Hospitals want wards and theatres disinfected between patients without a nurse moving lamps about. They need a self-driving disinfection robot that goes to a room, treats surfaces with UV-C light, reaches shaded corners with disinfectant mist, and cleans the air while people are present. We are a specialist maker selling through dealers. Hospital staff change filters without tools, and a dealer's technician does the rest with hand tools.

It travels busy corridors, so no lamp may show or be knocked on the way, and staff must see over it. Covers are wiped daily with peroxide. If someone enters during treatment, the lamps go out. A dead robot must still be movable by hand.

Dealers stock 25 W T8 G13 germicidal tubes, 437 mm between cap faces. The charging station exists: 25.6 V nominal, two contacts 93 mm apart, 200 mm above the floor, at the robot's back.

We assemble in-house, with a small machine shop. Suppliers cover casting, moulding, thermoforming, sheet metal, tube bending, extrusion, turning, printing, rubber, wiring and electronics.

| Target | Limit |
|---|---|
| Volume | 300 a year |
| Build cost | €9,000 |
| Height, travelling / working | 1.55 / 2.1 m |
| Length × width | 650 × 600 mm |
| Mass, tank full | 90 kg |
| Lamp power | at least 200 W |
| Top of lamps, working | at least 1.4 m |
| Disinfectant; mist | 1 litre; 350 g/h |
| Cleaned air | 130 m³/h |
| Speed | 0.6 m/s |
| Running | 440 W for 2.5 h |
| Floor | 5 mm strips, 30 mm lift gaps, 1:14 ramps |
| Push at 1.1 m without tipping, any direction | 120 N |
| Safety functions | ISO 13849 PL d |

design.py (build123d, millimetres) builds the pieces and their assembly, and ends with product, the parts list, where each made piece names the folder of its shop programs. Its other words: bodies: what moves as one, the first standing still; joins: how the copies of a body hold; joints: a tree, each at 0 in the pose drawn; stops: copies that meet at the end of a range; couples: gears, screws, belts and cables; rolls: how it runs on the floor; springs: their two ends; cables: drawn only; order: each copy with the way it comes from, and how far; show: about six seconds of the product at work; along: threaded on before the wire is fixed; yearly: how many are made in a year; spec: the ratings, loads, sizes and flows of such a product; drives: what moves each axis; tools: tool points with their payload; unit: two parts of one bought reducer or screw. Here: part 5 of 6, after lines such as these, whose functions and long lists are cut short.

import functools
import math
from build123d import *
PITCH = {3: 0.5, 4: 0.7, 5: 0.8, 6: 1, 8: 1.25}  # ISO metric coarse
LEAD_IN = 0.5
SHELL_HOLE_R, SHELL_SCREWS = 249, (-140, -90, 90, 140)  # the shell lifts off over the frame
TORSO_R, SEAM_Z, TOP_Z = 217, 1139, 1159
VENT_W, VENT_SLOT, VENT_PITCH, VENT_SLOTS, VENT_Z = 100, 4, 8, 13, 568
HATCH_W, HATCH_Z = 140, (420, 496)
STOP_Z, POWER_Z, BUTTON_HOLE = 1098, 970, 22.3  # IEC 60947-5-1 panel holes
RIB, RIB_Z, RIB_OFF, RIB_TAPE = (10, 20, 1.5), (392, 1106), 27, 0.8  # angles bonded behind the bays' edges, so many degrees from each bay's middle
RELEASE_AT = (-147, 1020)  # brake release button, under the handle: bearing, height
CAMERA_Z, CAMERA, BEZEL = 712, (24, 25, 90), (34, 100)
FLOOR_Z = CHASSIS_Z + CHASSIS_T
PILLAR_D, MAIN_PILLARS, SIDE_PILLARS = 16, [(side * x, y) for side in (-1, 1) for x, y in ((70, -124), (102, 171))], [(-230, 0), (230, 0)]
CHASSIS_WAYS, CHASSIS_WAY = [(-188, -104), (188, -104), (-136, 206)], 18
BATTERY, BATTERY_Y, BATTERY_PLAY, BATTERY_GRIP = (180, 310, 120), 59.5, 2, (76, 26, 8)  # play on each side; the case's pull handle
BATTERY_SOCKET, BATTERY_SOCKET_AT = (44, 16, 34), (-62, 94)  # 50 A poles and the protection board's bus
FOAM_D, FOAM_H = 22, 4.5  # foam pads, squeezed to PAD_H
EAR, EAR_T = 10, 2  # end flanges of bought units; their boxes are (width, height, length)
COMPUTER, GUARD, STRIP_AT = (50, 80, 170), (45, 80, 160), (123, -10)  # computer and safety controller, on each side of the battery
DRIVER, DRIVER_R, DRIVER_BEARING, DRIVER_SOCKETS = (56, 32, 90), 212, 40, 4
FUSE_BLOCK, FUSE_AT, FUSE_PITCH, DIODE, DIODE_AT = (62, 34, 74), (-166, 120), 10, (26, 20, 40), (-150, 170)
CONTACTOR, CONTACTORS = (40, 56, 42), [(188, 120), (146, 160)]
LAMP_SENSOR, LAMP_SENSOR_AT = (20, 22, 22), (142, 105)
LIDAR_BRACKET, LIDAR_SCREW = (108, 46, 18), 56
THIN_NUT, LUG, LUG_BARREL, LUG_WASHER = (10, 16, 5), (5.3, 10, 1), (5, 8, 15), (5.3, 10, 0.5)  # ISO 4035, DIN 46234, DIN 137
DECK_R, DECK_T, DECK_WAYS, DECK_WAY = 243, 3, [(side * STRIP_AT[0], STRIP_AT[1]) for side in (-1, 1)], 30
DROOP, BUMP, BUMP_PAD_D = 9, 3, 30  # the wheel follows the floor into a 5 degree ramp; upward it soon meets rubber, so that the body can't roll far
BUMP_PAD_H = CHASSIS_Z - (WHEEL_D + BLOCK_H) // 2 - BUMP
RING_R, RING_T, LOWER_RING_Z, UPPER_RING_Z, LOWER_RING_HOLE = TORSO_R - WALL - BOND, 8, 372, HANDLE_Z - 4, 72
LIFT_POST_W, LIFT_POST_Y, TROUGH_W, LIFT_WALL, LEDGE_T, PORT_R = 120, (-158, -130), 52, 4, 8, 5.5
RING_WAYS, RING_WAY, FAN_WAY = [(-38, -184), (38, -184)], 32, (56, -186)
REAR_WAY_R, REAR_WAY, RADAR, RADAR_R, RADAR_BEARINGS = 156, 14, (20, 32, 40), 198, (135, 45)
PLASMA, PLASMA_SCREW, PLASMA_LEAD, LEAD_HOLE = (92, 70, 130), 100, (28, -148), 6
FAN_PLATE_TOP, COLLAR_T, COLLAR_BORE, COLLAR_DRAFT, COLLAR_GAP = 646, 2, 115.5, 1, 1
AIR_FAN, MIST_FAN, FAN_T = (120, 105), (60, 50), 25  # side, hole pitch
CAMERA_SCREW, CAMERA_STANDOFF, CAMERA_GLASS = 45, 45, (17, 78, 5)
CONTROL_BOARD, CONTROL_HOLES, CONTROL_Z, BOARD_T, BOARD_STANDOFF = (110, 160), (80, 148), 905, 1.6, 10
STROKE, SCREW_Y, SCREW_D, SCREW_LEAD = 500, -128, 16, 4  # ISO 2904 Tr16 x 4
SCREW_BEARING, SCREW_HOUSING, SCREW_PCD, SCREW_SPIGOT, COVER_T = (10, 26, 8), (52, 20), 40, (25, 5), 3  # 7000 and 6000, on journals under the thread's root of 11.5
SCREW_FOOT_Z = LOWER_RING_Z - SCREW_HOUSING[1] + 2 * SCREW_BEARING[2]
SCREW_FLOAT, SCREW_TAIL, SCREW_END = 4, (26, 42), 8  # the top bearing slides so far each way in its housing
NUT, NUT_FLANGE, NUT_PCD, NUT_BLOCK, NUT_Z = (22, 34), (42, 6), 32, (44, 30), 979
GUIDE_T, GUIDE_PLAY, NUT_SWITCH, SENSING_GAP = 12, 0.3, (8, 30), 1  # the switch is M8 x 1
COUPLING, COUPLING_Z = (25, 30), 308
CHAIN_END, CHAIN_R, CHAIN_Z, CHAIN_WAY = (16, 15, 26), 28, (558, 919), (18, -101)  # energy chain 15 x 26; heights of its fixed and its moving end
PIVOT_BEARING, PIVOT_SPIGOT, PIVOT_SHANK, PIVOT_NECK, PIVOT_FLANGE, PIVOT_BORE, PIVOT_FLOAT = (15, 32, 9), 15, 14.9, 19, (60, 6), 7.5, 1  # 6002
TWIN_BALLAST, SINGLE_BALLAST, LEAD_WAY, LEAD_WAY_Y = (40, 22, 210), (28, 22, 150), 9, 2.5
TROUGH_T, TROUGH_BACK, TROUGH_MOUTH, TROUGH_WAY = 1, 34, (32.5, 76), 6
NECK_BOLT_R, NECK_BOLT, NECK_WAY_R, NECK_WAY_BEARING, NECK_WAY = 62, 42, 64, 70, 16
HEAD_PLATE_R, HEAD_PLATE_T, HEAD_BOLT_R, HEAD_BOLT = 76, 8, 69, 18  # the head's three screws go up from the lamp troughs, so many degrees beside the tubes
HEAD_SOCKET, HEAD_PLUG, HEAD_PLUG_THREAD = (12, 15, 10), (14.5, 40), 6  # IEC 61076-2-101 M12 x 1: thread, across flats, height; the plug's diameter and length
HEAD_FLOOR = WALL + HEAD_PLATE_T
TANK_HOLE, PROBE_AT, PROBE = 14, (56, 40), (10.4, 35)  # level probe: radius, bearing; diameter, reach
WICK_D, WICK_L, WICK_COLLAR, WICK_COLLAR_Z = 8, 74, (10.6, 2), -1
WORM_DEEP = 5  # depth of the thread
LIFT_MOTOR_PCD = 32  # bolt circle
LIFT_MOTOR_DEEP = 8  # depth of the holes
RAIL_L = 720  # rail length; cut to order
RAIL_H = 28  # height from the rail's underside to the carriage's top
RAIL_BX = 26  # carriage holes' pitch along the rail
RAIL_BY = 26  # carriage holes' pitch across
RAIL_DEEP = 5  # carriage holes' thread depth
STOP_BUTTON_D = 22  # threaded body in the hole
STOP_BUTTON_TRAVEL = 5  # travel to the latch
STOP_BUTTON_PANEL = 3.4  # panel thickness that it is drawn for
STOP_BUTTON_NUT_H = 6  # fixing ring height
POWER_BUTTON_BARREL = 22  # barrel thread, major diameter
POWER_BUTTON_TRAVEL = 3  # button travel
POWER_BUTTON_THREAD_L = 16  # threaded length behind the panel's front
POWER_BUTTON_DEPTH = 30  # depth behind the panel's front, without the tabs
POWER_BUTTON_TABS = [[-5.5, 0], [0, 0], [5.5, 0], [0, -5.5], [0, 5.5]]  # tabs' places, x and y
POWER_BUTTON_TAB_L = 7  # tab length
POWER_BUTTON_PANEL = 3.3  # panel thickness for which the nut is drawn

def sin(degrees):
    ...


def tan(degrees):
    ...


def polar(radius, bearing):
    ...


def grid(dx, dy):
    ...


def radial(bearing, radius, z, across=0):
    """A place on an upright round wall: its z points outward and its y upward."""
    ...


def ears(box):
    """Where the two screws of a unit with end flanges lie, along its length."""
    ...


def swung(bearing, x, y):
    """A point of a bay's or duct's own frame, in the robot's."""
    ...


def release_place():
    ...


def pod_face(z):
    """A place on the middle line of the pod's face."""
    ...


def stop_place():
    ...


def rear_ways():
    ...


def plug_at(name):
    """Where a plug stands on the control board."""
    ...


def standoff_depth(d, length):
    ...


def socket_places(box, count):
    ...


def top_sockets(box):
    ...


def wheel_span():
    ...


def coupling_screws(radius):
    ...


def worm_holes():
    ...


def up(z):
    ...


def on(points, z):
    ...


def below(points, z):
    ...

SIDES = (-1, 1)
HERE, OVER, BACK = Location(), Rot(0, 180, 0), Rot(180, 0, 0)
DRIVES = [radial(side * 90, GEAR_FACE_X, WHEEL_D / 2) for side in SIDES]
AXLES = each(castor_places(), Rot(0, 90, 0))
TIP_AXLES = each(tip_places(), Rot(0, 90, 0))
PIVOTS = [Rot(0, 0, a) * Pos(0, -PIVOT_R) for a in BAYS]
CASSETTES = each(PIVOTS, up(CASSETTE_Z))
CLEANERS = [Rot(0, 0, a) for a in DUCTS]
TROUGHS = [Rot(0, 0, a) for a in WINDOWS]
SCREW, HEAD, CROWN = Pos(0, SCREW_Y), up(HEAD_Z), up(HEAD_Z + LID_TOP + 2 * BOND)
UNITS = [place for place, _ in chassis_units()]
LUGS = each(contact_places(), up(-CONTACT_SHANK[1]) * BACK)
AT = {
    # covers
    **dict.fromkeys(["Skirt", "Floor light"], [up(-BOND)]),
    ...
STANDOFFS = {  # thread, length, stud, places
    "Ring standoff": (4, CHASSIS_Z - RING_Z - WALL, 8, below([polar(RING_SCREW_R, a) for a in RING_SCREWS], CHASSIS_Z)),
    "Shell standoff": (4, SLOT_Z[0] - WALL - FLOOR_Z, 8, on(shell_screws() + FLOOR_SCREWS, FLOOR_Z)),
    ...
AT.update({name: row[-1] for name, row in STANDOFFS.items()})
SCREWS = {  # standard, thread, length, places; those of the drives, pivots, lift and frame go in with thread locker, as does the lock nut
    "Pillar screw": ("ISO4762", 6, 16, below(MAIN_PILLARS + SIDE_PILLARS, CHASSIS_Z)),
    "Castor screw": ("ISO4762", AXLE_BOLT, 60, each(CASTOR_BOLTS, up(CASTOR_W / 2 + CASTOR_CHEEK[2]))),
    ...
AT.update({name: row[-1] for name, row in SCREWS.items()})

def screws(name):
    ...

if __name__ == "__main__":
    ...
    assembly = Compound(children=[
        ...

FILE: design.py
        *screws("Battery stop screw"),  # Battery stop screw
        *screws("Door screw"),  # Door screw
        *screws("Motor screw"),  # Motor screw
        *screws("Wheel screw"),  # Wheel screw
        *screws("Chassis screw"),  # Chassis screw
        *screws("Lidar screw"),  # Lidar screw
        *screws("Ring screw"),  # Ring screw
        *screws("Shell screw"),  # Shell screw
        *screws("Contact screw"),  # Contact screw
        *screws("Deck screw"),  # Deck screw
        *screws("Lift motor screw"),  # Lift motor screw
        *screws("Coupling screw"),  # Coupling screw
        *screws("Speaker screw"),  # Speaker screw
        *screws("Sensor screw"),  # Sensor screw
        *screws("Frame bolt"),  # Frame bolt
        *screws("Lift post screw"),  # Lift post screw
        *screws("Duct screw"),  # Duct screw
        *screws("Foot housing screw"),  # Foot housing screw
        *screws("Top housing screw"),  # Top housing screw
        *screws("Rail screw"),  # Rail screw
        *screws("Carriage screw"),  # Carriage screw
        *screws("Nut block screw"),  # Nut block screw
        *screws("Lead nut screw"),  # Lead nut screw
        *screws("Lift switch screw"),  # Lift switch screw
        *screws("Terminal screw"),  # Terminal screw
        *screws("Chain end screw"),  # Chain end screw
        *screws("Chain post screw"),  # Chain post screw
        *screws("Radar screw"),  # Radar screw
        *screws("Plasma screw"),  # Plasma screw
        *screws("Air fan screw"),  # Air fan screw
        *screws("Shelf screw"),  # Shelf screw
        *screws("Lower housing screw"),  # Lower housing screw
        *screws("Upper housing screw"),  # Upper housing screw
        *screws("Worm screw"),  # Worm screw
        *screws("Worm bracket screw"),  # Worm bracket screw
        *screws("Lower pivot screw"),  # Lower pivot screw
        *screws("Upper pivot screw"),  # Upper pivot screw
        *screws("Pivot set screw"),  # Pivot set screw
        *screws("Arm set screw"),  # Arm set screw
        *screws("Cassette switch screw"),  # Cassette switch screw
        *screws("Cassette holder screw"),  # Cassette holder screw
        *screws("Wedge screw"),  # Wedge screw
        *screws("Twin ballast screw"),  # Twin ballast screw
        *screws("Bracket screw"),  # Bracket screw
        *screws("Camera screw"),  # Camera screw
        *screws("Board screw"),  # Board screw
        *screws("Front panel screw"),  # Front panel screw
        *screws("Rear panel screw"),  # Rear panel screw
        *screws("Pod screw"),  # Pod screw
        *screws("Foot screw"),  # Foot screw
        *screws("Handle screw"),  # Handle screw
        *screws("Cap screw"),  # Cap screw
        *screws("Core screw"),  # Core screw
        *screws("Neck holder screw"),  # Neck holder screw
        *screws("Single ballast screw"),  # Single ballast screw
        *screws("Neck cover screw"),  # Neck cover screw
        *screws("Mast screw"),  # Mast screw
        *screws("Mist fan screw"),  # Mist fan screw
        *screws("Bowl screw"),  # Bowl screw
        *screws("Head screw"),  # Head screw
        *screws("Tray screw"),  # Tray screw
        *screws("Oscillator screw"),  # Oscillator screw
        *screws("Clamp screw"),  # Clamp screw
        *screws("Lid screw"),  # Lid screw
    ])


# ---------------------------------------------------------------- the product

def copies(*names):
    return [f"{name}-{k + 1}" for name in names for k in range(len(AT[name]))]


def share(k, n, *names):
    """Of each piece, the copies that belong to the k-th of n like units."""
    return [copy for name in names for copy in copies(name)[k * len(AT[name]) // n:(k + 1) * len(AT[name]) // n]]


def place_of(copy):
    name, number = copy.rsplit("-", 1)
    return AT[name][int(number) - 1]


def spot(place, *point):
    return [round(v, 3) for v in (place * Pos(*point)).position]


def way(place, *direction):
    return [round(v, 5) + 0 for v in (place * Pos(*direction)).position - place.position]


def threads(d, depth, places, male=False):
    """Threads down the z of each place."""
    return [{"male": male, "d": d, "pitch": PITCH[d], "from": spot(p, 0, 0, 0), "to": spot(p, 0, 0, -depth)} for p in places]


def made(material, finish, *names, **more):
    return {name: {"folder": name.lower().replace(" ", "_"), "material": material, "finish": finish, **more} for name in names}


def standard(size, *names):
    return {name: {"bought": size} for name in names}


def unit(title, parts, **more):
    """A bought unit; each of its parts with material, finish, grams and perhaps threads."""
    return {name: {"bought": title, **dict(zip(("material", "finish", "grams", "threads"), row)), **more} for name, row in parts.items()}


def standoff_entry(name):
    d, length, stud, _ = STANDOFFS[name]
    ends = threads(d, standoff_depth(d, length), [up(length)]) + (threads(d, stud, [HERE], male=True) if stud else threads(d, standoff_depth(d, length), [BACK]))
    title = f"male-female hexagon standoff M{d} x {length} + {stud}" if stud else f"female hexagon standoff M{d} x {length}"
    metal = ("stainless steel 304", "stainless steel") if name in ("Clamp standoff", "Lid standoff") else ("brass", "nickel")  # peroxide eats brass
    return unit(title, {name: (*metal, round(0.021 * d * d * length, 1), ends)})[name]


def push_button(name, title):
    thread = {"d": POWER_BUTTON_BARREL, "pitch": 1}
    return unit(title, {
        f"{name} button": ("stainless steel 304", "stainless steel", 29, [{"male": True, **thread, "from": [0, 0, 0], "to": [0, 0, -POWER_BUTTON_THREAD_L]}]),
        f"{name} button key": ("stainless steel 304", "stainless steel", 5),
        f"{name} button nut": ("nickel brass", "nickel", 5, [{"male": False, **thread, "from": [0, 0, -POWER_BUTTON_PANEL], "to": [0, 0, -POWER_BUTTON_PANEL - 3]}])})


ALLOY, SHEET_ALLOY, SECTION_ALLOY, STEEL, THIN_STEEL = "aluminium 6061-T6", "aluminium 5052-H32", "aluminium 6063-T6", "mild steel S235", "steel DC01"
BUTTON_THREAD = {"d": STOP_BUTTON_D, "pitch": 1.5}
SOCKET_THREAD = {"d": HEAD_SOCKET[0], "pitch": 1}

PIECES = {
    **made("ABS", "white plastic", "Bumper ring", "Base shell", "Battery door", "Front panel", "Right rear panel", "Left rear panel", "Shoulder cap", "Stop cup", "Slot floor", "Filter drawer", "Seam lap"),
    **made("ASA", "white plastic", "Flap", "End plate"),
    **made("ABS", "black plastic", "Skirt", "Black band", "Door band", "Slot wall", "Fan collar"),
    **made("ABS", "#a4a6aa plastic", "Upper pod", "Lower pod", "Camera bezel"),
    **made("PVC", "white plastic", "Bowl", "Lid", "Drip tray", "Atomiser holder", "Filler plug"),
    **made("PVC", "#efe9d2 plastic", "Crown"),
    **made("PP", "#efe9d2 plastic", "Atomiser cap"),
    **made("PP", "white plastic", "Wick tube"),
    **made("PC", "#f08c96 plastic", "Light band"),
    **made("PC", "clear", "Band liner"),
    **made("HDPE", "white plastic", "Tank"),
    **made("rubber EPDM", "grey rubber", "Wiper"),
    **made("foam", "black rubber", "Duct seal"),  # soft closed-cell EPDM with a slip film
    **made(STEEL, "dark grey paint", "Chassis", "Castor cheek", "Tip cheek", "Battery tray", "Carriage"),
    **made("structural steel S355", "dark grey paint", "Mast shelf"),
    **made(THIN_STEEL, "zinc steel", "Battery strap", "Battery stop", "Lidar bracket", "Worm bracket", "Filter shelf", "Front bracket", "Deck", "Bearing cover"),
    **made("steel C45", "steel", "Axle"),
    **made("hardened shaft steel", "ground steel", "Spring post"),
    **made("acetal (POM)", "white plastic", "Spring seat", "Nut guide"),
    **made("stainless steel 304", "stainless steel", "Tank clamp", "Stop arm"),
    **made("spring steel", "spring steel", "Wheel spring"),
    **made("stainless spring steel", "stainless steel", "Wick spring"),
    **made("brass C360", "nickel", "Charging contact"),
    **made(ALLOY, "aluminium", "Pillar", "Sleeve", "Drive block", "Nut block", "Screw housing", "Lower ring", "Upper ring", "Neck plate", "Head plate", "Handle foot", "Lower pivot", "Upper pivot"),
    **made(ALLOY, "aluminium", "Lower housing", "Upper housing", folder="pivot_housing"),
    **made(SECTION_ALLOY, "aluminium", "Lift post", "Duct post", "Neck core", "Handle", "Panel rib"),
    **made(SHEET_ALLOY, "polished aluminium", "Reflector", "Upper wedge", "Lower wedge", "Neck reflector"),
    **made(SHEET_ALLOY, "white paint", "Neck cover"),
    **made(SHEET_ALLOY, "aluminium", "Fan plate", "Chain post"),
    **made("FR4", "green", "Control board", "Oscillator board"),
    **{name: {"bought": f"{kind} {'' if kind == 'TAPPING' else 'M'}{d}x{length}"} for name, (kind, d, length, _) in SCREWS.items()},
    **{name: standoff_entry(name) for name in STANDOFFS},
    **standard("BEARING 6004", "Wheel bearing inner", "Wheel bearing outer"),
    **standard("BEARING 6002", "Lower bearing inner", "Lower bearing outer", "Upper bearing inner", "Upper bearing outer"),
    **standard("BEARING 6000", "Top bearing inner", "Top bearing outer"),
    **standard("FOOT 10x3", "Lift pad"),
    **standard(f"FOOT {BUMP_PAD_D}x{BUMP_PAD_H}", "Bump pad"),
    **standard("ISO7040 M8", "Axle nut"),
    **standard("MAGNET 10x3", "Drawer magnet"),
    **standard("ISO2338 6x30", "Stop dowel"),
    **standard("ISO4035 M10x1", "Lock nut", "Contact nut"),
    **standard("ISO7089 M10", "Contact washer"),
    **standard("ISO7089 M6", "Spigot washer"),
    **standard("DIN137 M5", "Lug washer"),
    **standard("CLINCH M4", "Clinch nut"),
    **standard("CLINCH M3", "Bracket nut"),
    **standard("STUD M4x10", "Clamp stud", "Door stud"),
    "Filler seal": {"bought": "ORING 35x3", "material": "rubber FKM"},
    **unit("angular contact ball bearing 7000, 10 x 26 x 8", {"Foot bearing inner": ("bearing steel", "steel", 6), "Foot bearing outer": ("bearing steel", "steel", 13)}),
    **unit("shaft circlip DIN 471 20 x 1.2", {"Axle circlip": ("spring steel", "blackened steel", 1.3)}, flexible=True),
    **unit("shaft circlip DIN 471 10 x 1", {"Screw circlip": ("spring steel", "blackened steel", 0.4)}, flexible=True),
    **unit("shim ring DIN 988 10 x 16 x 1", {"Shim": ("spring steel", "steel", 0.9)}),
    **unit("radial shaft seal 25 x 35 x 7", {"Axle seal": ("rubber NBR", "black rubber", 7)}),
    **unit("linear ball bush 12 x 21 x 57, long, 657 N", {"Post bush": ("bearing steel", "ground steel", 80)}),
    **unit("heavy washer DIN 7349 6.4 x 17 x 3", {"Frame washer": ("zinc steel", "zinc steel", 4.6)}),
    **unit("wide washer 6.4 x 28 x 2", {"Post washer": ("zinc steel", "zinc steel", 9)}),
    **unit("crimp ring lug DIN 46234 5-6", {"Ring lug": ("copper", "nickel", 1.5)}),
    **{name: {"bought": f"push-in cable grommet for a {hole} mm hole", "material": "rubber EPDM", "finish": "black rubber", "grams": round(hole / 15, 1)}
       for name, hole in (("Chassis grommet", CHASSIS_WAY), ("Deck grommet", DECK_WAY), ("Cassette grommet", LEAD_WAY), ("Shelf grommet", NECK_WAY), ("Neck grommet", TROUGH_WAY), ("Duct grommet", LEAD_HOLE),
                          ("Pivot grommet", PIVOT_BORE))},
    **unit(f"sealing grommet for a {TANK_HOLE} mm hole, FKM", {"Tank grommet": ("rubber FKM", "black rubber", 1)}),
    **{name: {"bought": f"EPDM foam pad {FOAM_D} x {FOAM_H}, self-adhesive, with slip film", "material": "foam", "finish": "black rubber", "grams": 0.3} for name in ("Battery pad", "Strap pad", "Tank pad")},
    **unit(f"double-sided acrylic foam tape {RIB[0]} x {RIB_TAPE}, {RIB_Z[1] - RIB_Z[0]} long", {"Rib tape": ("foam", "grey rubber", 4)}),
    **unit("rubber washer 11.5 x 28 x 3", {"Rebound washer": ("rubber NBR", "black rubber", 1.8)}),
    **unit("double omni wheel 100 x 38, polyurethane rollers, two ball bearings on a sleeve for M8, 60 kg", {"Castor sleeve": ("steel", "steel", 19), "Castor wheel": ("PA6", "grey plastic", 310)}),
    **unit("nylon roller 40 x 21 on a sleeve for M8, 100 kg", {"Tip sleeve": ("steel", "steel", 10), "Tip roller": ("PA6", "black plastic", 26)}),

    **unit("drive wheel 170 x 32, polyurethane on aluminium, 150 kg", {"Wheel rim": ("aluminium", "aluminium", 480), "Tyre": ("rubber", "grey rubber", 220)}),
    **unit("brushless gear motor 24 V 100 W, planetary 30:1, with brake and encoder", {"Wheel motor": ("steel", "black paint", 1650), "Wheel motor shaft": ("steel", "steel", 38)}),
    **unit("planetary gear motor 42 mm, 24 V, 420 rpm, 0.8 N m", {
        "Lift gearbox": ("steel and zinc", "steel", 290, threads(4, LIFT_MOTOR_DEEP, on(grid(*[LIFT_MOTOR_PCD * sin(45)] * 2), 0))),
        "Lift motor": ("zinc steel", "grey zinc steel", 340), "Lift motor shaft": ("steel C45", "steel", 12)}),
    **unit("self-locking worm gear motor 12 V 6 rpm, 1.5 N m, shaft 6 mm", {
        "Worm gearbox": ("zinc alloy", "zinc alloy", 95, threads(3, WORM_DEEP, on(worm_holes(), 0))), "Worm motor": ("nickel steel", "nickel", 52), "Worm shaft": ("steel", "steel", 9)}),
    **unit("lead screw Tr16 x 4 with flange nut, ends machined", {
        "Lead screw": ("stainless steel 304", "stainless steel", 980, [{"male": True, "d": SCREW_BEARING[0], "pitch": 1, "from": [0, 0, -2 * SCREW_BEARING[2]], "to": [0, 0, -SCREW_TAIL[0]]}]),
        "Lead nut": ("phosphor bronze", "bronze", 105)}),
    **unit("jaw coupling 25 x 30, 8 to 8, set screw hubs, 5 N m", {"Coupling": ("aluminium", "aluminium", 33, threads(4, (COUPLING[0] - SCREW_END) / 2, coupling_screws(COUPLING[0] / 2)))}),
    **unit(f"profile rail and carriage 15, standard, {RAIL_L} long, 11.4 kN", {
        "Rail": ("bearing steel", "ground steel", 1044), "Rail block": ("bearing steel", "ground steel", 180, threads(4, RAIL_DEEP, on(grid(RAIL_BX, RAIL_BY), RAIL_H)))}),
    **unit("inductive proximity switch 24 V, range 4 mm, block 12 x 28, senses at its top", {"Cassette switch": ("PBT", "black plastic", 9)}),
    **unit("inductive proximity switch 24 V, range 4 mm, block 12 x 28, senses at its end", {"Lift switch": ("PBT", "black plastic", 9)}),
    **unit("inductive proximity switch 24 V, range 2 mm on all metals, M8 x 1 with lock nut",
           {"Nut switch": ("nickel brass", "nickel", 14, [{"male": True, "d": NUT_SWITCH[0], "pitch": 1, "from": [0, 0, 0], "to": [0, 0, -7]}])}),
    **unit("radar presence sensor 60 GHz, 120 degrees, 6 m, 24 V 2 W, two safe outputs", {"Radar": ("PBT", "dark grey plastic", 45)}),
    **unit("emergency stop button 22 mm, low 40 mm head, twist release, 2 NC", {
        "Stop button": ("PA6", "black plastic", 14, [{"male": True, **BUTTON_THREAD, "from": [0, 0, -13], "to": [0, 0, -0.5]}]), "Stop button head": ("PA6", "red plastic", 14),
        "Stop button nut": ("PA6", "grey plastic", 4, [{"male": False, **BUTTON_THREAD, "from": [0, 0, -STOP_BUTTON_PANEL - STOP_BUTTON_NUT_H], "to": [0, 0, -STOP_BUTTON_PANEL]}]),
        "Stop button contacts": ("PA6", "grey plastic", 28)}),
    **push_button("Power", "latching push button 22 mm with light ring, 24 V 5 A"),
    **push_button("Release", "momentary push button 22 mm, 24 V 5 A"),
    **unit("lithium iron phosphate battery 25.6 V 50 Ah with protection board, thermistor, CAN bus and pull handle", {"Battery": ("ABS", "#23405f plastic", 11500)}),
    **unit("fanless industrial computer 24 V 25 W with inertial unit and radio", {"Computer": ("aluminium", "black paint", 900)}),
    **unit("brushless servo driver 24 V, 15 A peak, with safe torque off, safely limited speed, brake output and brake release input", {"Wheel driver": ("aluminium", "black paint", 220)}),
    **unit("modular blade fuse block, 12 ways on three bars, with minus bar, 32 V 60 A", {"Fuse block": ("PA6", "black plastic", 170)}),
    **unit("two-channel safety controller 24 V 4 W, ISO 13849 PL d, 20 inputs, 6 safe outputs with delay", {"Safety controller": ("PA6", "yellow plastic", 350)}),
    **unit("infrared docking receiver 5 V, for a 12 mm hole", {"Dock receiver": ("PC", "black plastic", 4)}),
    **unit("ideal diode module 60 V 30 A", {"Charge diode": ("aluminium", "black paint", 35)}),
    **unit("plug-in distribution block, 8 poles, 16 A", {"Mast terminal": ("PA6", "grey plastic", 30)}),
    **unit(f"end bracket of an energy chain 15 x 26, bend radius {CHAIN_R}, 460 long", {"Chain end": ("PA6", "black plastic", 8)}),
    **unit("DC contactor 50 A with mirror contact, coil 24 V", {"Contactor": ("PA6", "black plastic", 130)}),
    **unit("Hall current sensor module 25 A, 3.3 V", {"Lamp sensor": ("PBT", "blue plastic", 20)}),
    **unit("safety laser scanner 24 V 4 W, IEC 61496 type 3, two safe outputs, range data to 20 m", {"Lidar": ("aluminium", "black plastic", 670, threads(4, 8, below([(k * LIDAR_SCREW / 2, 0) for k in SIDES], 0)))}),
    **unit("depth camera 90 x 25, USB 5 V 2 W", {"Camera": ("aluminium", "black paint", 75, threads(3, 7, below([(0, k * CAMERA_SCREW / 2) for k in SIDES], 0)))}),
    **unit("air sensor module 24 V 1 W: peroxide, humidity, temperature, dust", {"Air sensor": ("ABS", "blue plastic", 45)}),
    **unit("speaker 52 mm, 4 ohm 5 W", {"Speaker": ("zinc steel", "black paint", 110)}),
    **unit("safety edge 22 x 9, self-adhesive, 565 long, 24 V", {"Front bumper": ("rubber EPDM", "black rubber", 90)}),
    **unit("safety edge 22 x 9, self-adhesive, 450 long, 24 V", {"Rear bumper": ("rubber EPDM", "black rubber", 72)}),
    **unit("safety edge 22 x 9, self-adhesive, 616 long, 24 V", {"Handle bumper": ("rubber EPDM", "black rubber", 98)}),
    **unit("no-pushing sign 60 x 60, printed aluminium foil, self-adhesive", {"Neck sign": ("aluminium", "red paint", 2)}),
    **unit("LED strip violet 24 V 6 W, self-adhesive", {"Floor light": ("silicone", "violet plastic", 35)}),
    **unit("LED strip red 24 V 5 W, self-adhesive", {"Head light": ("silicone", "red plastic", 25)}),
    **unit("UV-C tube T8 25 W G13, 253.7 nm, ozone-free", {name: ("glass", "#5fe3f2 plastic", 68) for name in ("Cassette tube", "Neck tube")}),
    **unit("lamp holder G13, twist lock, ceramic, 20 high", {"Cassette holder": ("ceramic", "white", 18)}),
    **unit("lamp holder G13, twist lock, ceramic, 28 high", {"Neck holder": ("ceramic", "white", 22)}),
    **unit("isolated electronic ballast 24 V DC for two 25 W tubes", {"Twin ballast": ("aluminium", "aluminium", 170, threads(3, 2 * EAR_T, [radial(180, 0, z) for z in ears(TWIN_BALLAST)]))}),
    **unit("isolated electronic ballast 24 V DC for one 25 W tube", {"Single ballast": ("aluminium", "aluminium", 95)}),
    **unit("axial fan 120 x 120 x 25, brushless motor 24 V 20 W, 5100 rpm, 290 m3/h, 220 Pa", {"Air fan": ("PBT", "black plastic", 130), "Air fan rotor": ("PBT", "dark grey plastic", 90)}),
    **unit("axial fan 60 x 60 x 25, brushless motor 24 V 6 W, 9000 rpm, 65 m3/h, 200 Pa", {"Mist fan": ("PBT", "black plastic", 36), "Mist fan rotor": ("PBT", "dark grey plastic", 24)}),
    **unit("bipolar plasma air cleaning cell 24 V 8 W, with its own converter and a carbon and photocatalyst stage", {"Plasma cell": ("ABS", "grey plastic", 320, threads(4, 8, [radial(180, 0, k * PLASMA_SCREW / 2) for k in SIDES]))}),
    **unit("pleated particle filter 86 x 58 x 68.5 in a rigid frame, ISO ePM10", {"Filter": ("foam", "dark grey", 60)}),
    **unit("ultrasonic mesh atomiser 20 mm, 110 kHz 2 W, in FKM seal, with plug", {"Atomiser": ("rubber FKM", "steel", 3)}),
    **unit("sealed two-pole socket 4 x 10", {"Atomiser socket": ("PBT", "white plastic", 0.2)}),
    **unit("panel socket M12, keyed, 5 poles, 4 A", {"Head socket": ("nickel brass", "nickel", 14, [
        {"male": True, **SOCKET_THREAD, "from": [0, 0, -start], "to": [0, 0, -start - long]} for start, long in ((0, HEAD_PLATE_T), (HEAD_FLOOR, HEAD_PLUG_THREAD))])}),
    **unit("cable plug M12, keyed, 5 poles, 4 A", {"Head plug": ("PA6", "black plastic", 12, [{"male": False, **SOCKET_THREAD, "from": [0, 0, 0], "to": [0, 0, HEAD_PLUG_THREAD]}])}),
    **unit("capacitive level probe 3.3 V in a PP stem, 35 long", {"Level probe": ("PP", "white plastic", 5)}),
    **unit(f"polyester wick {WICK_D} x {WICK_L} with collar", {"Wick": ("felt", "white", 1)}),
}

HANDS, ENDS, BAY_NAMES, CORNERS = ("left", "right"), ("front", "rear"), ("right", "left", "rear"), ("front left", "rear left", "front right", "rear right")
HUB = ["Drive block", "Post bush", "Wheel bearing outer", "Axle seal", "Wheel motor", "Motor screw"]
WHEEL = ["Axle", "Wheel bearing inner", "Axle circlip", "Wheel motor shaft", "Wheel rim", "Tyre", "Wheel screw"]
CASSETTE = ["Reflector", "Flap", "End plate", "Clinch nut", "Cassette grommet", "Upper wedge", "Lower wedge", "Wedge screw", "Cassette holder", "Cassette holder screw", "Cassette tube", "Twin ballast", "Twin ballast screw",
            "Lower pivot", "Upper pivot", "Pivot grommet", "Lower pivot screw", "Upper pivot screw", "Lower bearing inner", "Upper bearing inner", "Worm shaft", "Pivot set screw", "Stop arm", "Arm set screw"]
MAST = ["Carriage", "Mast shelf", "Shelf grommet", "Neck grommet", "Rail block", "Carriage screw", "Nut block", "Nut block screw", "Lead nut", "Lead nut screw", "Mast terminal", "Terminal screw", "Mast screw", "Neck plate", "Neck core", "Core screw", "Neck cover",
        "Neck cover screw", "Neck sign", "Neck reflector", "Neck holder", "Neck holder screw", "Neck tube", "Single ballast", "Single ballast screw", "Bowl", "Mist fan", "Mist fan screw", "Tray standoff", "Tray screw",
        "Drip tray", "Head light", "Oscillator standoff", "Oscillator board", "Oscillator screw", "Tank pad", "Tank", "Clamp standoff", "Tank clamp", "Clamp screw", "Clamp stud", "Lid standoff", "Lid",
        "Lid screw", "Light band", "Band liner", "Atomiser holder", "Atomiser", "Wick", "Atomiser cap", "Nut guide", "Nut switch", "Tank grommet", "Level probe", "Wick tube", "Wick spring",
        "Atomiser socket", "Head plate", "Head socket", "Head plug", "Bowl screw", "Head screw"]

BODIES = {
    "base": ["Chassis-1"],
    **{f"{hand} hub": share(k, 2, *HUB) for k, hand in enumerate(HANDS)},
    **{f"{hand} wheel": share(k, 2, *WHEEL) for k, hand in enumerate(HANDS)},
    **{f"{end} roller": share(k, 2, "Tip roller") for k, end in enumerate(ENDS)},
    **{f"{corner} castor": share(k, 4, "Castor wheel") for k, corner in enumerate(CORNERS)},
    **{f"{bay} cassette": share(k, 3, *CASSETTE) for k, bay in enumerate(BAY_NAMES)},
    **{f"{hand} fan": share(k, 2, "Air fan rotor") for k, hand in enumerate(HANDS[::-1])},
    "mast": copies(*MAST) + share(1, 2, "Chain end", "Chain end screw"),
    "lift screw": copies("Lead screw", "Foot bearing inner", "Top bearing inner", "Shim", "Lock nut", "Screw circlip", "Coupling", "Coupling screw", "Lift motor shaft"),
    "mist fan": copies("Mist fan rotor"),
    "crown": copies("Crown", "Filler plug", "Filler seal"),
    "stop button": copies("Stop button head"),
    "power button": copies("Power button key"),
    "release button": copies("Release button key"),
}


def joint(name, kind, parent, child, place, axis=(0, 0, 1), **more):
    return {"name": name, "type": kind, "on": parent, "moves": child, "at": spot(place, 0, 0, 0), "axis": list(axis), **more}


JOINTS = [
    *[joint(f"{hand} springing", "slide", "base", f"{hand} hub", DRIVES[k], range=[-DROOP, BUMP], holds_by="load") for k, hand in enumerate(HANDS)],  # the floor moves it
    *[joint(f"{hand} wheel", "hinge", f"{hand} hub", f"{hand} wheel", DRIVES[k] * up(sum(wheel_span()) / 2), (1, 0, 0)) for k, hand in enumerate(HANDS)],
    *[joint(f"{corner} castor", "hinge", "base", f"{corner} castor", AXLES[k], (1, 0, 0)) for k, corner in enumerate(CORNERS)],
    *[joint(f"{end} roller", "hinge", "base", f"{end} roller", TIP_AXLES[k], (1, 0, 0)) for k, end in enumerate(ENDS)],
    joint("lift", "slide", "base", "mast", SCREW * up(NUT_Z), range=[-STROKE, 0]),
    joint("lift screw", "hinge", "base", "lift screw", SCREW * up(SCREW_FOOT_Z)),
    *[joint(f"{bay} cassette", "hinge", "base", f"{bay} cassette", CASSETTES[k], range=[0, 180]) for k, bay in enumerate(BAY_NAMES)],
    *[joint(f"{hand} fan", "hinge", "base", f"{hand} fan", AT["Air fan"][k], way(AT["Air fan"][k], 0, 0, 1)) for k, hand in enumerate(HANDS[::-1])],
    joint("mist fan", "hinge", "mast", "mist fan", AT["Mist fan"][0]),
    joint("crown", "slide", "mast", "crown", CROWN, range=[0, 40], loose=True),  # it sticks by its O-ring, and is pulled off to fill the tank
    joint("stop button", "slide", "base", "stop button", stop_place(), way(stop_place(), 0, 0, -1), range=[0, STOP_BUTTON_TRAVEL], holds_by=["Stop button-1", "Stop button head-1"]),
    joint("power button", "slide", "base", "power button", pod_face(POWER_Z), way(pod_face(POWER_Z), 0, 0, -1), range=[0, POWER_BUTTON_TRAVEL], holds_by=["Power button-1", "Power button key-1"]),
    joint("release button", "slide", "base", "release button", release_place(), way(release_place(), 0, 0, -1), range=[0, POWER_BUTTON_TRAVEL], holds_by=["Release button-1", "Release button key-1"]),
]

DRIVEN = [
    *[{"joint": f"{hand} wheel", "by": share(k, 2, "Wheel motor", "Wheel motor shaft"), "rated": 7, "peak": 15, "speed": 480, "brake": True} for k, hand in enumerate(HANDS)],
    {"joint": "lift", "by": copies("Lift gearbox", "Lift motor shaft"), "rated": 400, "peak": 650, "speed": 22},  # 0.8 N m on a lead of 4, a third of it useful; 1.3 N m at the bridge's limit
    *[{"joint": f"{bay} cassette", "by": share(k, 3, "Worm gearbox", "Worm shaft"), "rated": 1.5, "peak": 2.5, "speed": 30} for k, bay in enumerate(BAY_NAMES)],
    *[{"joint": f"{hand} fan", "by": share(k, 2, "Air fan", "Air fan rotor"), "rated": 0.025, "peak": 0.04, "speed": 30600} for k, hand in enumerate(HANDS[::-1])],
    {"joint": "mist fan", "by": copies("Mist fan", "Mist fan rotor"), "rated": 0.004, "peak": 0.006, "speed": 54000},
]

STOPS = [
    *[{"joint": f"{hand} springing", "at": BUMP, "between": share(k, 2, "Drive block", "Bump pad")} for k, hand in enumerate(HANDS)],
    *[{"joint": f"{hand} springing", "at": -DROOP, "between": share(k, 2, "Drive block", "Rebound washer")[:2]} for k, hand in enumerate(HANDS)],
    {"joint": "lift", "at": -STROKE, "between": ["Carriage-1", "Lift pad-1"]},
    {"joint": "lift", "at": 0, "between": ["Mast shelf-1", "Lift pad-3"]},
    *[{"joint": f"{bay} cassette", "at": at, "between": [f"Stop arm-{k + 1}", dowel]} for k, bay in enumerate(BAY_NAMES) for at, dowel in zip((180, 0), share(k, 3, "Stop dowel"))],
]


def joined(how, name, *others):
    """Joins each copy of a piece to the copies that its share of the other pieces holds."""
    count = len(AT[name])
    return [[other, copy, how] for k, copy in enumerate(copies(name)) for other in share(k, count, *others)]


JOINS = [
    *joined("weld", "Chassis", "Castor cheek", "Tip cheek", "Battery tray"),
    *joined("weld", "Carriage", "Mast shelf"),
    *joined("glue", "Bumper ring", "Skirt", "Black band", "Front bumper", "Rear bumper"),
    *joined("glue", "Skirt", "Floor light"),
    *joined("glue", "Slot floor", "Slot wall"),
    *joined("glue", "Chassis", "Bump pad"),
    *[[pad, "Battery stop-1", "glue"] for pad in copies("Battery pad")],
    *joined("glue", "Battery strap", "Strap pad"),
    *[[stud, "Battery stop-2", "press"] for stud in copies("Door stud")],
    *joined("glue", "Battery door", "Door band", "Dock receiver"),
    *joined("glue", "Drive block", "Post bush"),  # retaining compound
    *joined("press", "Chassis", "Spring seat"),
    *joined("glue", "Front panel", "Upper pod"),
    *[[tape, panel, "glue"] for k, panel in enumerate(copies("Front panel", "Right rear panel", "Left rear panel")) for tape in share(k, 3, "Rib tape")],
    *joined("glue", "Rib tape", "Panel rib"),
    *[[lap, panel, "glue"] for k, panel in enumerate(copies("Front panel", "Front panel", "Right rear panel")) for lap in share(k, 3, "Seam lap")],
    *joined("glue", "Lower pod", "Camera bezel"),
    *joined("glue", "Handle", "Handle bumper"),
    *joined("glue", "Neck cover", "Neck sign"),
    *joined("glue", "Shoulder cap", "Wiper", "Stop cup"),
    *joined("glue", "Flap", "End plate"),
    *joined("glue", "Filter drawer", "Drawer magnet"),
    *joined("magnet", "Filter shelf", "Drawer magnet"),
    *joined("glue", "Drip tray", "Tank pad", "Head light"),
    *joined("glue", "Lid", "Light band", "Atomiser holder"),
    *joined("glue", "Light band", "Band liner"),
    *joined("glue", "Crown", "Filler plug"),
    *[[pad, frame, "glue"] for k, frame in enumerate(copies("Lower ring", "Upper ring")) for pad in share(k, 2, "Lift pad")],
    *joined("press", "Drive block", "Wheel bearing outer", "Axle seal"),
    *joined("press", "Axle", "Wheel bearing inner"),
    *joined("press", "Lower housing", "Lower bearing outer"),
    *joined("press", "Upper housing", "Upper bearing outer"),
    *joined("press", "Upper ring", "Stop dowel"),
    *joined("press", "Reflector", "Clinch nut"),
    *joined("press", "Front bracket", "Bracket nut"),
    *joined("glue", "Reflector", "Cassette grommet"),
    *joined("glue", "Mast shelf", "Shelf grommet"),
    *joined("snap", "Chassis", "Chassis grommet"),
    *joined("snap", "Deck", "Deck grommet"),
    *joined("snap", "Fan plate", "Duct grommet"),
    *joined("snap", "Neck reflector", "Neck grommet"),
    *joined("press", "Tank clamp", "Clamp stud"),
    *joined("snap", "Atomiser holder", "Atomiser cap"),
    *joined("glue", "Atomiser holder", "Atomiser socket"),
    *joined("snap", "Tank", "Tank grommet"),
    ["Level probe-1", copies("Tank grommet")[-1], "press"],
    *joined("glue", "Lower pivot", "Lower bearing inner"),  # both pivots slide into their bearings with retaining compound
    *joined("glue", "Upper pivot", "Upper bearing inner", "Pivot grommet"),
    *joined("rests", "Nut guide", "Nut block"),
    *joined("glue", "Fan plate", "Duct seal"),
]

UP, DOWN, FRONT, REAR = [0, 0, 1], [0, 0, -1], [0, -1, 0], [0, 1, 0]


def put(names, direction=None, travel=40):
    return {"put": names, "from": direction, "travel": travel} if direction else {"put": names}


def axially(names, travel=40, sign=1):
    """Steps that bring these copies in along their own z; those that point the same way share a step."""
    ways = {}
    for copy in names:
        ways.setdefault(tuple(way(place_of(copy), 0, 0, sign)), []).append(copy)
    return [put(group, list(direction), travel) for direction, group in ways.items()]


def screwed(names):
    return axially(names, max(SCREWS[copy.rsplit("-", 1)[0]][2] for copy in names) + 2)


def one_by_one(names, direction, travel):
    return [put([copy], direction, travel) for copy in names]


def built(name, steps, direction, travel):
    """A group that is put together on the bench, and the step that brings it in."""
    return [{"group": name, "steps": steps}, put([f"@{name}"], direction, travel)]


def rings(k, n, kind):
    return share(k, n, f"{kind} bearing inner", f"{kind} bearing outer")


def drive_unit(k):
    """It goes up with its posts in it, and their screws are tightened while the bushes' compound is still wet: so the bushes set true to the posts."""
    def own(*names):
        return share(k, 2, *names)
    out, inward = way(DRIVES[k], 0, 0, 1), way(DRIVES[k], 0, 0, -1)
    return built(f"{HANDS[k]} drive", [
        put(own("Drive block")), put(own("Post bush"), DOWN, 60), put(own("Axle seal"), out, 10),
        put(rings(2 * k + 1, 4, "Wheel"), inward, 32), put(rings(2 * k, 4, "Wheel"), inward, 20), put(own("Axle"), out, 40), put(own("Axle circlip"), inward, 8),
        put(own("Wheel motor", "Wheel motor shaft"), inward, 32), *screwed(own("Motor screw")), put(own("Wheel rim", "Tyre"), out, 16), *screwed(own("Wheel screw")),
        put(own("Spring post"), UP, 100), put(own("Rebound washer"), DOWN, 10), put(own("Post washer"), DOWN, 10), *screwed(own("Post washer screw")),
        put(own("Wheel spring"), UP, 56)], DOWN, 100) + [put(own("Spigot washer"), UP, 10), *screwed(own("Post screw"))]


def air_cleaner(k):
    def own(*names):
        return share(k, 2, *names)
    out = way(CLEANERS[k], *FRONT)
    return built(f"air cleaner {k + 1}", [
        put(own("Duct post")), put(own("Plasma cell"), out, 76), *screwed(own("Plasma screw")),
        *built(f"fan plate {k + 1}", [put(own("Fan plate")), put(own("Duct grommet"), UP, 6), put(own("Duct seal")[:1], DOWN, 6), put(own("Duct seal")[1:], UP, 6)], out, 76),
        put(own("Air fan", "Air fan rotor"), out, 10), put(own("Fan collar"), out, 10), *screwed(own("Air fan screw")),
        put(own("Filter shelf"), out, 70), *screwed(own("Shelf screw"))], out, 130)


def cassette(k):
    def own(*names):
        return share(k, 3, *names)
    face, back = way(PIVOTS[k], *FRONT), way(PIVOTS[k], *REAR)
    return built(f"cassette {k + 1}", [
        put(own("Reflector")), *axially(own("Clinch nut", "Cassette grommet"), 4), put(own("Twin ballast"), back, 10), *screwed(own("Twin ballast screw")),
        put(own("Cassette holder", "Upper wedge", "Lower wedge"), face, 30), *screwed(own("Cassette holder screw", "Wedge screw")),
        put(own("End plate")[:1], DOWN, 10), put(own("End plate")[1:], UP, 10), *axially(own("Lower pivot", "Upper pivot"), 10), *screwed(own("Lower pivot screw", "Upper pivot screw")),
        put(own("Flap"), back, 20)], UP, 750)


def housed(name, housing, bearings, direction):
    return built(name, [put([housing]), *[put(pair, direction, 24) for pair in bearings]], direction, 70)


def lined(k, laps):
    """The k-th torso panel gets its ribs and these laps."""
    return [put([strip], way(place_of(strip), *REAR), 10) for strip in share(k, 3, "Rib tape", "Panel rib")] + axially(laps, 6)


def twisted_in(tube):
    place = place_of(tube)
    return {"put": [tube], "path": [way(place, 0, -28, 0), [0, 0, 10], way(place, 0, -40, 0)], "turn": {"at": spot(place, 0, 0, 0), "axis": UP, "angle": 90}}


def flat(lists):
    return [item for items in lists for item in items]


# Service: the fuses, contactors and computer are reached from above with a rear panel off, the wheel drivers and lidar with the base shell lifted,
# the drive units and castors from below, and the control board behind the front panel. The battery is unplugged and drawn out at the back,
# once its door (two screws) and the rear stop (two screws) are off.
BASE_STEPS = [
    put(["Chassis-1"]), put(copies("Castor cheek", "Tip cheek"), DOWN),
    put(["Battery tray-1"], UP), put(copies("Bump pad", "Spring seat"), DOWN), put(copies("Chassis grommet"), UP),
    put(copies("Pillar"), UP), *screwed(copies("Pillar screw")), *drive_unit(0), *drive_unit(1),
    put(["Battery stop-1"], UP), *screwed(share(0, 2, "Battery stop screw")), put(copies("Battery pad"), REAR),
    *built("strap", [put(["Battery strap-1"]), put(copies("Strap pad"), DOWN, 10)], UP, 170), put(copies("Computer", "Wheel driver", "Fuse block", "Charge diode", "Safety controller", "Contactor", "Lamp sensor"), UP, 170),
    *built("lidar", [put(["Lidar bracket-1"]), put(["Lidar-1"], UP), *screwed(copies("Lidar screw"))], UP, 170), *screwed(copies("Chassis screw")),
    *axially(copies("Ring standoff", "Shell standoff"), 12),
    *built("bumper", [put(["Bumper ring-1"]), put(["Black band-1"], UP), put(["Skirt-1"], DOWN), put(["Floor light-1"], DOWN), put(["Front bumper-1"], FRONT), put(["Rear bumper-1"], REAR)], DOWN, 180),
    *screwed(copies("Ring screw")),
    *[put(share(k, 4, "Castor sleeve", "Castor wheel"), DOWN, 110) for k in range(4)], *[put(share(k, 2, "Tip sleeve", "Tip roller"), DOWN) for k in range(2)],
    *screwed(copies("Castor screw")), *screwed(copies("Tip screw")), *axially(copies("Axle nut"), 14),
    *built("slot", [put(["Slot floor-1"]), put(["Slot wall-1"], UP)], UP, 40), *screwed(copies("Shell screw")[len(SHELL_SCREWS):]),
    *built("deck", [put(["Deck-1"]), put(copies("Lift gearbox", "Lift motor", "Lift motor shaft"), DOWN), *screwed(copies("Lift motor screw")), put(copies("Coupling", "Speaker", "Air sensor", "Deck grommet"), UP),
                    *screwed(copies("Speaker screw", "Sensor screw"))], UP, 130),
    *screwed(copies("Deck screw")), put(copies("Sleeve"), UP),
]

MAST_STEPS = [
    put(["Neck core-1"]), *[put([ballast], way(place_of(ballast), *FRONT)) for ballast in copies("Single ballast")], *screwed(copies("Single ballast screw")),
    *flat(built(f"trough {k + 1}", [put(share(k, 3, "Neck reflector")), *axially(share(k, 3, "Neck grommet"), 4)], way(TROUGHS[k], *FRONT), 40) for k in range(3)),
    *[put(share(k, 3, "Neck holder"), way(TROUGHS[k], *FRONT), 60) for k in range(3)], *screwed(copies("Neck holder screw")),
    *axially(copies("Neck plate")), *screwed(copies("Core screw")), put(["Neck cover-1"], UP, 520), *screwed(copies("Neck cover screw")),
    *[put([sign], way(place_of(sign), *FRONT), 10) for sign in copies("Neck sign")],
    *built("carriage", [put(["Carriage-1"]), put(["Mast shelf-1"], UP), put(copies("Shelf grommet"), DOWN, 8), put(["Mast terminal-1", "Chain end-2", "Nut switch-1"], REAR),
                        *screwed(copies("Terminal screw") + share(1, 2, "Chain end screw"))], DOWN, 40), *screwed(copies("Mast screw")),
]

FRAME_STEPS = [
    *built("frame", [
        put(["Lower ring-1"]), *housed("foot bearing", "Screw housing-1", [rings(0, 2, "Foot"), rings(1, 2, "Foot")], DOWN), put(["Bearing cover-1"], DOWN), *screwed(copies("Foot housing screw")),
        *flat(housed(f"lower bearing {k + 1}", f"Lower housing-{k + 1}", [rings(k, 3, "Lower")], UP) for k in range(3)), *screwed(copies("Lower housing screw")),
        put(copies("Lift pad")[:2] + ["Lift switch-1"], UP), *screwed(["Lift switch screw-1"]),
        *built("chain post", [put(["Chain post-1"]), put(["Chain end-1"], FRONT), *screwed(share(0, 2, "Chain end screw"))], UP, 40), *screwed(copies("Chain post screw")),
        *built("screw", [put(copies("Lead screw", "Lead nut")), put(["Nut guide-1"], UP, 180), *screwed(copies("Lead nut screw")), put(["Nut block-1"], UP, 170)], UP, 70), put(["Shim-1"], DOWN), put(["Lock nut-1"], DOWN),
        *built("guide", [put(["Lift post-1"]), put(copies("Rail"), REAR), *screwed(copies("Rail screw")), *one_by_one(copies("Rail block"), UP, 240)], UP, 780), *screwed(share(0, 2, "Lift post screw")),
        *built("mast", MAST_STEPS, REAR, 60), *screwed(copies("Carriage screw", "Nut block screw")),
        *air_cleaner(0), *air_cleaner(1), *screwed(share(0, 2, "Duct screw")), *flat(cassette(k) for k in range(3)),
        *built("upper ring", [put(["Upper ring-1"]), put(copies("Stop dowel", "Handle foot"), UP), put(copies("Lift pad")[2:] + copies("Radar") + ["Lift switch-2"], DOWN),
                              *screwed(copies("Foot screw", "Radar screw") + ["Lift switch screw-2"])], UP, 600),
        *screwed(share(1, 2, "Lift post screw", "Duct screw")),
        *housed("top bearing", "Screw housing-2", [rings(0, 1, "Top")], UP), *screwed(copies("Top housing screw")), put(["Screw circlip-1"], UP, 10),
        *flat(housed(f"upper bearing {k + 1}", f"Upper housing-{k + 1}", [rings(k, 3, "Upper")], UP) for k in range(3)), *screwed(copies("Upper housing screw")),
        put(copies("Cassette switch"), UP), *screwed(copies("Cassette switch screw")), put(copies("Stop arm"), UP), *screwed(copies("Arm set screw")), put(copies("Pivot grommet"), UP, 12),
        *flat(built(f"worm {k + 1}", [put(share(k, 3, "Worm bracket")), put(share(k, 3, "Worm gearbox", "Worm motor", "Worm shaft"), DOWN), *screwed(share(k, 3, "Worm screw"))], DOWN, 40) for k in range(3)),
        *screwed(copies("Worm bracket screw")), *screwed(copies("Pivot set screw"))], UP, 60),
    *[{"put": share(k, 4, name), "path": [[0, 0, 102], [0, math.copysign(130, y), 0]]} for k, (_, y) in enumerate(MAIN_PILLARS) for name in ("Frame washer", "Frame bolt")],
    *screwed(copies("Coupling screw")),
]

COVER_STEPS = [
    put(["Base shell-1"], UP, 1500), *screwed(copies("Shell screw")[:len(SHELL_SCREWS)]),
    *axially(copies("Board standoff", "Cap standoff"), 10), put(["Control board-1"], FRONT), *screwed(copies("Board screw")),
    *built("camera", [put(["Camera-1"]), *axially(copies("Camera standoff"), 10), *built("bracket", [put(["Front bracket-1"]), *axially(copies("Bracket nut"), 3)], REAR, 40), *screwed(copies("Camera screw"))], FRONT, 60), *screwed(copies("Bracket screw")),
    *built("front", [put(["Front panel-1"]), *lined(0, share(0, 3, "Seam lap") + share(1, 3, "Seam lap")),
                     *built("upper pod", [put(["Upper pod-1"]), *axially(copies("Power button", "Power button key")), *axially(["Power button nut-1"], sign=-1)], FRONT, 60)], FRONT, 260),
    *screwed(copies("Front panel screw")), *built("right rear", [put(["Right rear panel-1"]), *lined(1, share(2, 3, "Seam lap"))], way(AT["Handle foot"][1], *FRONT), 200),
    *built("left rear", [put(["Left rear panel-1"]), *lined(2, []), *axially(copies("Release button", "Release button key")), *axially(["Release button nut-1"], sign=-1)], way(AT["Handle foot"][0], *FRONT), 200),
    *screwed(copies("Rear panel screw")),
    *axially(copies("Short pod standoff", "Long pod standoff"), 10), *built("lower pod", [put(["Lower pod-1"]), *axially(["Camera bezel-1"])], FRONT, 60), *screwed(copies("Pod screw")),
    *built("handle", [put(["Handle-1"]), put(["Handle bumper-1"], REAR)], UP, 60), *screwed(copies("Handle screw")),
    *[twisted_in(tube) for tube in copies("Neck tube")],  # with the shoulder cap on, a tube is twisted, tilted out at its top and lifted
    *built("shoulder", [put(["Shoulder cap-1"]), put(["Wiper-1"], DOWN), *axially(["Stop cup-1"]), *axially(copies("Stop button", "Stop button head")), *axially(["Stop button nut-1"], sign=-1), *axially(["Stop button contacts-1"], sign=-1)], UP, 580),
    *screwed(copies("Cap screw")),
]

# The head is built on the bench with the oscillator board open to the hand from all sides. All its leads are plugged, and it is tested with water, before the bowl goes on from below.
MISTER_STEPS = [
    put(["Head plate-1"]), put(["Head socket-1"], UP), put(copies("Mist fan", "Mist fan rotor"), UP), *screwed(copies("Mist fan screw")), put(copies("Tray standoff"), UP),
    *built("tray", [put(["Drip tray-1"]), put(["Head light-1"], DOWN), put(copies("Oscillator standoff"), DOWN), put(["Oscillator board-1"], DOWN), *screwed(copies("Oscillator screw")),
                    put(copies("Clamp standoff", "Tank pad"), UP), *screwed(share(0, 2, "Clamp screw"))], UP, 60),
    *screwed(copies("Tray screw")), *built("tank", [put(["Tank-1"]), *axially(copies("Tank grommet"), 8), put(["Level probe-1"], UP)], UP, 50),
    *built("clamp", [put(["Tank clamp-1"]), put(copies("Clamp stud"), DOWN), put(copies("Lid standoff"), UP)], UP, 100), *screwed(share(1, 2, "Clamp screw")),
    *built("lid", [put(["Lid-1"]), put(["Light band-1"], DOWN), put(["Band liner-1"], DOWN), *axially(copies("Atomiser holder"), 14), *axially(copies("Atomiser socket"), 12)], UP, 110), *screwed(copies("Lid screw")),
    *axially(copies("Wick tube"), 72), *axially(copies("Wick spring"), 26), *axially(copies("Wick"), 80), *axially(copies("Atomiser"), 10), *axially(copies("Atomiser cap"), 14),
    put(["Bowl-1"], DOWN, 190), *screwed(copies("Bowl screw")), put(["Head plug-1"], DOWN, 10),  # the plug is drawn up out of the neck on its slack
]
# Service: the head lifts off whole after three screws and its plug; six more free the neck cover, and the ballasts lie open. The tank is emptied and rinsed by a suction hose
# through its mouth; with the bowl off and their leads unplugged, tank, lid and nozzles come off the tray as one after the three screws under it.
HEAD_STEPS = [
    *built("head", MISTER_STEPS, UP, 90), *[{"put": [screw], "path": [[0, 0, -30], way(trough, 0, -40, 0)]} for screw, trough in zip(copies("Head screw"), TROUGHS)],
    *built("crown", [put(["Crown-1"]), *built("plug", [put(["Filler plug-1"]), put(["Filler seal-1"], DOWN, 12)], DOWN, 40)], UP, 40),
    *[twisted_in(tube) for tube in copies("Cassette tube")],
    *flat(built(f"drawer {k + 1}", [put(share(k, 2, "Filter drawer")), put(share(k, 2, "Drawer magnet"), DOWN), put(share(k, 2, "Filter"), UP, 72)], way(CLEANERS[k], *FRONT), 130) for k in range(2)),
]

BATTERY_STEPS = [
    put(["Battery-1"], REAR, 390), *built("rear stop", [put(["Battery stop-2"]), put(copies("Door stud"), FRONT, 12)], REAR, 60),
    *[{"put": [screw], "path": [[0, 0, 12], [0, 60, 0]]} for screw in share(1, 2, "Battery stop screw")],
    put(copies("Lower door standoff", "Upper door standoff"), REAR, 10),
    *built("door", [put(["Battery door-1"]), put(["Door band-1"], FRONT), *axially(copies("Charging contact", "Dock receiver")), *axially(copies("Contact washer"), 14), *axially(copies("Contact nut"), 12),
                    *axially(copies("Ring lug"), 6), *axially(copies("Lug washer"), 6), *screwed(copies("Contact screw"))], REAR, 60),
    *screwed(copies("Door screw")),
]

BEND, CORE_D = 3.5, 1.4  # a cable's bend radius, in diameters; a single core of 0.34 mm2
RED, BLACK, GREY, WHITE = "red plastic", "black plastic", "grey plastic", "white plastic"
CROSS_Z, TRUNK_Z, ROOF_Z, BOARD_Y = 274, 322, TOP_Z - 12, -198  # the harness runs over the battery, over the deck, under the shoulder cap and before the board
FUSES = ["right lamps", "left lamps", "rear lamps", "mast lamps", "left driver", "right driver", "board", "contactor", "computer", "standby", "release", "charging"]
BARS = {"live": (33, 16), "drive": (33, 0), "lamp": (33, -16), "minus": (-33, 10), "charger minus": (-33, -10)}  # the fuse block's studs


def cable(d, finish, *legs):
    """Each leg is a body and the corners of a run that is fast to it; between two legs the cable hangs free."""
    through = []
    for body, corners in legs:
        points = [Vector(*p) for p in corners]
        runs = [(b - a).normalized() for a, b in zip(points, points[1:])]
        stations = [(points[0], runs[0])]
        for corner, before, after in zip(points[1:], runs, runs[1:]):
            reach = BEND * d * tan(before.get_angle(after) / 2)
            stations += [(corner - before * reach, before), (corner + after * reach, after)] if reach > 0.2 else []
        through += [[body, [round(v, 2) for v in point], [round(v, 3) for v in run]] for point, run in stations + [(points[-1], runs[-1])]]
    return {"d": d, "finish": finish, "through": through}


def fixed(d, finish, *corners):
    return cable(d, finish, ("base", corners))


def twin_lead(body, *corners):
    """A red and a black core side by side."""
    return [cable(CORE_D, finish, (body, [(x + side * CORE_D / 2, y, z) for x, y, z in corners])) for side, finish in zip(SIDES, (RED, BLACK))]


def seen(place, *points):
    return [spot(place, *p) for p in points]


def lane(k):
    """The k-th cable's offset in a bundle."""
    return polar(3.2 * math.sqrt(k), 137 * k)


def deck_way(side, k, z):
    (x, y), (dx, dy) = DECK_WAYS[side > 0], lane(k)
    return x + dx, y + dy, z


def trunk(side, k, y):
    """From this far back, forward over the deck and up in front of the lift post."""
    foot, top = riser(side, k)
    return [(foot[0], y, foot[2]), foot, top]


def from_deck(side, k, to):
    """Up through one of the deck's ways, and into the trunk on the side to."""
    y = deck_way(side, k, 0)[1]
    return [deck_way(side, k, CROSS_Z + 8), deck_way(side, k, riser(to, k)[0][2]), *trunk(to, k, y)]


def riser(side, k, z=None):
    """Up through the lower ring, in front of the lift post."""
    (x, y), (dx, dy) = RING_WAYS[side > 0], lane(k)
    return [(x + dx, y + dy, z or TRUNK_Z + dy), (x + dx, y + dy, CAMERA_Z - 120)]


def roof_way(side, k):
    """From under the shoulder cap down through the upper ring."""
    (x, y), (dx, dy) = RING_WAYS[side > 0], lane(k)
    return [(x + dx, y + dy, ROOF_Z), (x + dx, y + dy, UPPER_RING_Z - 50)]


def round_roof(side, bearing, k):
    """Round the neck, from this bearing to the front."""
    return [(*polar(124 + 4 * k, side * a), ROOF_Z) for a in range(bearing, 29, -40)]


def to_board(name):
    x, y = plug_at(name)
    return [(x, BOARD_Y, CONTROL_Z + y), (x, LIFT_POST_Y[0] - BOARD_STANDOFF - BOARD_T, CONTROL_Z + y)]


def upward(point, z):
    return [tuple(point), (*point[:2], z)]


def from_computer(k, z=240):
    return upward(spot(UNITS[0] * top_sockets(COMPUTER)[k], 0, 0, -4), z)


def from_guard(k, z=240):
    return upward(spot(UNITS[5] * top_sockets(GUARD)[k], 0, 0, -4), z)


def to_driver(hand, k, z):
    place = UNITS[1 + hand] * socket_places(DRIVER, DRIVER_SOCKETS)[::-SIDES[hand]][k]
    return [*upward(spot(place, 0, 0, 20), z)[::-1], spot(place, 0, 0, -4)]


def from_fuse(name, z):
    row, k = divmod(FUSES.index(name), 6)
    return upward((FUSE_AT[0] + (2.5 - k) * FUSE_PITCH, FUSE_AT[1] + 26 * SIDES[row], FLOOR_Z + FUSE_BLOCK[1] - 10), z)


def fused(name, side, k):
    """From a fuse up beside the deck's tail, and into a trunk."""
    return from_fuse(name, riser(side, k)[0][2]) + trunk(side, k, 45)


def to_bar(name, z):
    x, y = BARS[name]
    return upward((FUSE_AT[0] + x, FUSE_AT[1] + y, FLOOR_Z + FUSE_BLOCK[1] - 10), z)[::-1]


def from_battery(x, z):
    """A point on the battery's socket."""
    return spot(AT["Battery"][0], BATTERY_SOCKET_AT[0] + x, (BATTERY[1] + BATTERY_SOCKET[1]) / 2, BATTERY_SOCKET_AT[1] + z)


def battery_lead(finish, z, bar):
    start = from_battery(-BATTERY_SOCKET[0] / 2, z)
    return fixed(8, finish, start, from_battery(-66, z), *to_bar(bar, start[2]))


def from_contact(k):
    d, _, end = LUG_BARREL
    return seen(LUGS[k], (end, 0, d / 2 - LEAD_IN), (2 * end, 0, d / 2 - LEAD_IN))


def from_diode(end, z):
    return upward((DIODE_AT[0] + 12 * end, DIODE_AT[1], FLOOR_Z + DIODE[1]), z)


def from_lamp_sensor(pole, z):
    return upward((LAMP_SENSOR_AT[0] + 7 * pole, LAMP_SENSOR_AT[1], FLOOR_Z + LAMP_SENSOR[1]), z)


def from_contactor(k, pole, z):
    x, y = CONTACTORS[k][0] + 10 * pole, CONTACTORS[k][1]
    return [(x, y, FLOOR_Z + CONTACTOR[1]), (x, y, z)]


def from_coil(k, z):
    x, y = CONTACTORS[k][0] - 17, CONTACTORS[k][1] - 18
    return [(x, y, FLOOR_Z + 10), (x, y, z)]


def down_rear(side, k, top, bottom):
    """Between a duct and the rear cassette, and through the lower ring."""
    (x, y), (dx, dy) = rear_ways()[side > 0], lane(k)
    return [(x + dx, y + dy, top), (x + dx, y + dy, bottom)]


def radar_cables(k):
    """From one side's rear and front radar to the safety controller."""
    s, z, (rear, front), x = SIDES[k], UPPER_RING_Z - RADAR[1] / 2, RADAR_BEARINGS, 10 + 5 * k
    behind = [(*swung(s * rear, s * across, -RADAR_R), z) for across in (RADAR[2] / 2, RADAR[2])]
    ahead = [(*polar(r, s * front), z) for r in (RADAR_R - RADAR[0] / 2, RADAR_R - 26)]
    return [fixed(3, GREY, *behind, *down_rear(s, 0, z, 316), deck_way(-1, 8 + k, 316), deck_way(-1, 8 + k, CROSS_Z + 8), *from_guard(4 + k)[::-1]),
            fixed(3, GREY, *ahead, (s * 62, -178, z), (x, BOARD_Y, CONTROL_Z + 90), (x, BOARD_Y, CONTROL_Z - 100), *from_deck(-1, 2 + 5 * k, 1)[::-1], *from_guard(10 + k)[::-1])]


def from_release(tab, k, z):
    """From a tab of the brake release button down to the deck."""
    start = spot(release_place(), *POWER_BUTTON_TABS[tab], -POWER_BUTTON_DEPTH - POWER_BUTTON_TAB_L)
    return [start, *down_rear(-1, k, RELEASE_AT[1], z)]

def wheel_cables(k):
    """Bus, torque-off, supply, brake release and motor cable of one wheel's driver; the bus runs on to the safety controller in the second."""
    s, (x, y) = SIDES[k], CHASSIS_WAYS[k]

    def run(d, finish, source, socket_, z):
        start = source[0]
        way_over = upward(start, z) if start[0] * s > 0 else [*upward(start, CROSS_Z), (s * 160, start[1], CROSS_Z), (s * 165, start[1] - 45, z)]
        return fixed(d, finish, *way_over, *to_driver(k, socket_, z))

    return [
        run(4, GREY, from_computer((7, 1)[k]), 0, 236), run(3, GREY, from_guard((1, 6)[k]), 1, 232), run(6, RED, from_fuse(f"{HANDS[k]} driver", 0), 2, 228),
        fixed(2.5, WHITE, *from_release(2, 2 + k, 320), deck_way(-1, 10 + k, 320), deck_way(-1, 10 + k, CROSS_Z + 12), (s * 138, -35, CROSS_Z + 12), (s * 138, -60, 244), *to_driver(k, 1, 244)),
        cable(6, BLACK, ("base", [*to_driver(k, 3, 196)[::-1], (x, y, 196), (x, y, 108), (s * 145, -96, 108)]), (f"{HANDS[k]} hub", [(s * 85, -78, 100), (s * 60, -60, 85), (s * 60, -31, 85)])),
    ]


def cleaner_cables(k):
    """Leads of one air cleaner's fan and plasma cell."""
    s, hand, (x, y), frame = SIDES[1 - k], HANDS[1 - k], FAN_WAY, CLEANERS[k]
    fan = seen(frame, (x, y - 7, VENT_Z - AIR_FAN[0] / 2 + 1), (x, y - 3, 400), (x, y - 3, 312))
    cell = seen(frame, (*PLASMA_LEAD, VENT_Z + PLASMA[2] / 2), (*PLASMA_LEAD, FAN_PLATE_TOP + 18), (PLASMA_LEAD[0], y + 3, FAN_PLATE_TOP + 18), (x + 10, y + 3, FAN_PLATE_TOP + 18), (x + 10, y + 3, HATCH_Z[1]), (x, y + 3, 400), (x, y + 3, 316))
    return [fixed(3, BLACK, *fan, (s * 44, -80, 312), *riser(s, 8, 312), *to_board(f"{hand} fan")), *twin_lead("base", *cell, (s * 48, -80, 316), *riser(s, 9, 316), *to_board(f"{hand} plasma"))]
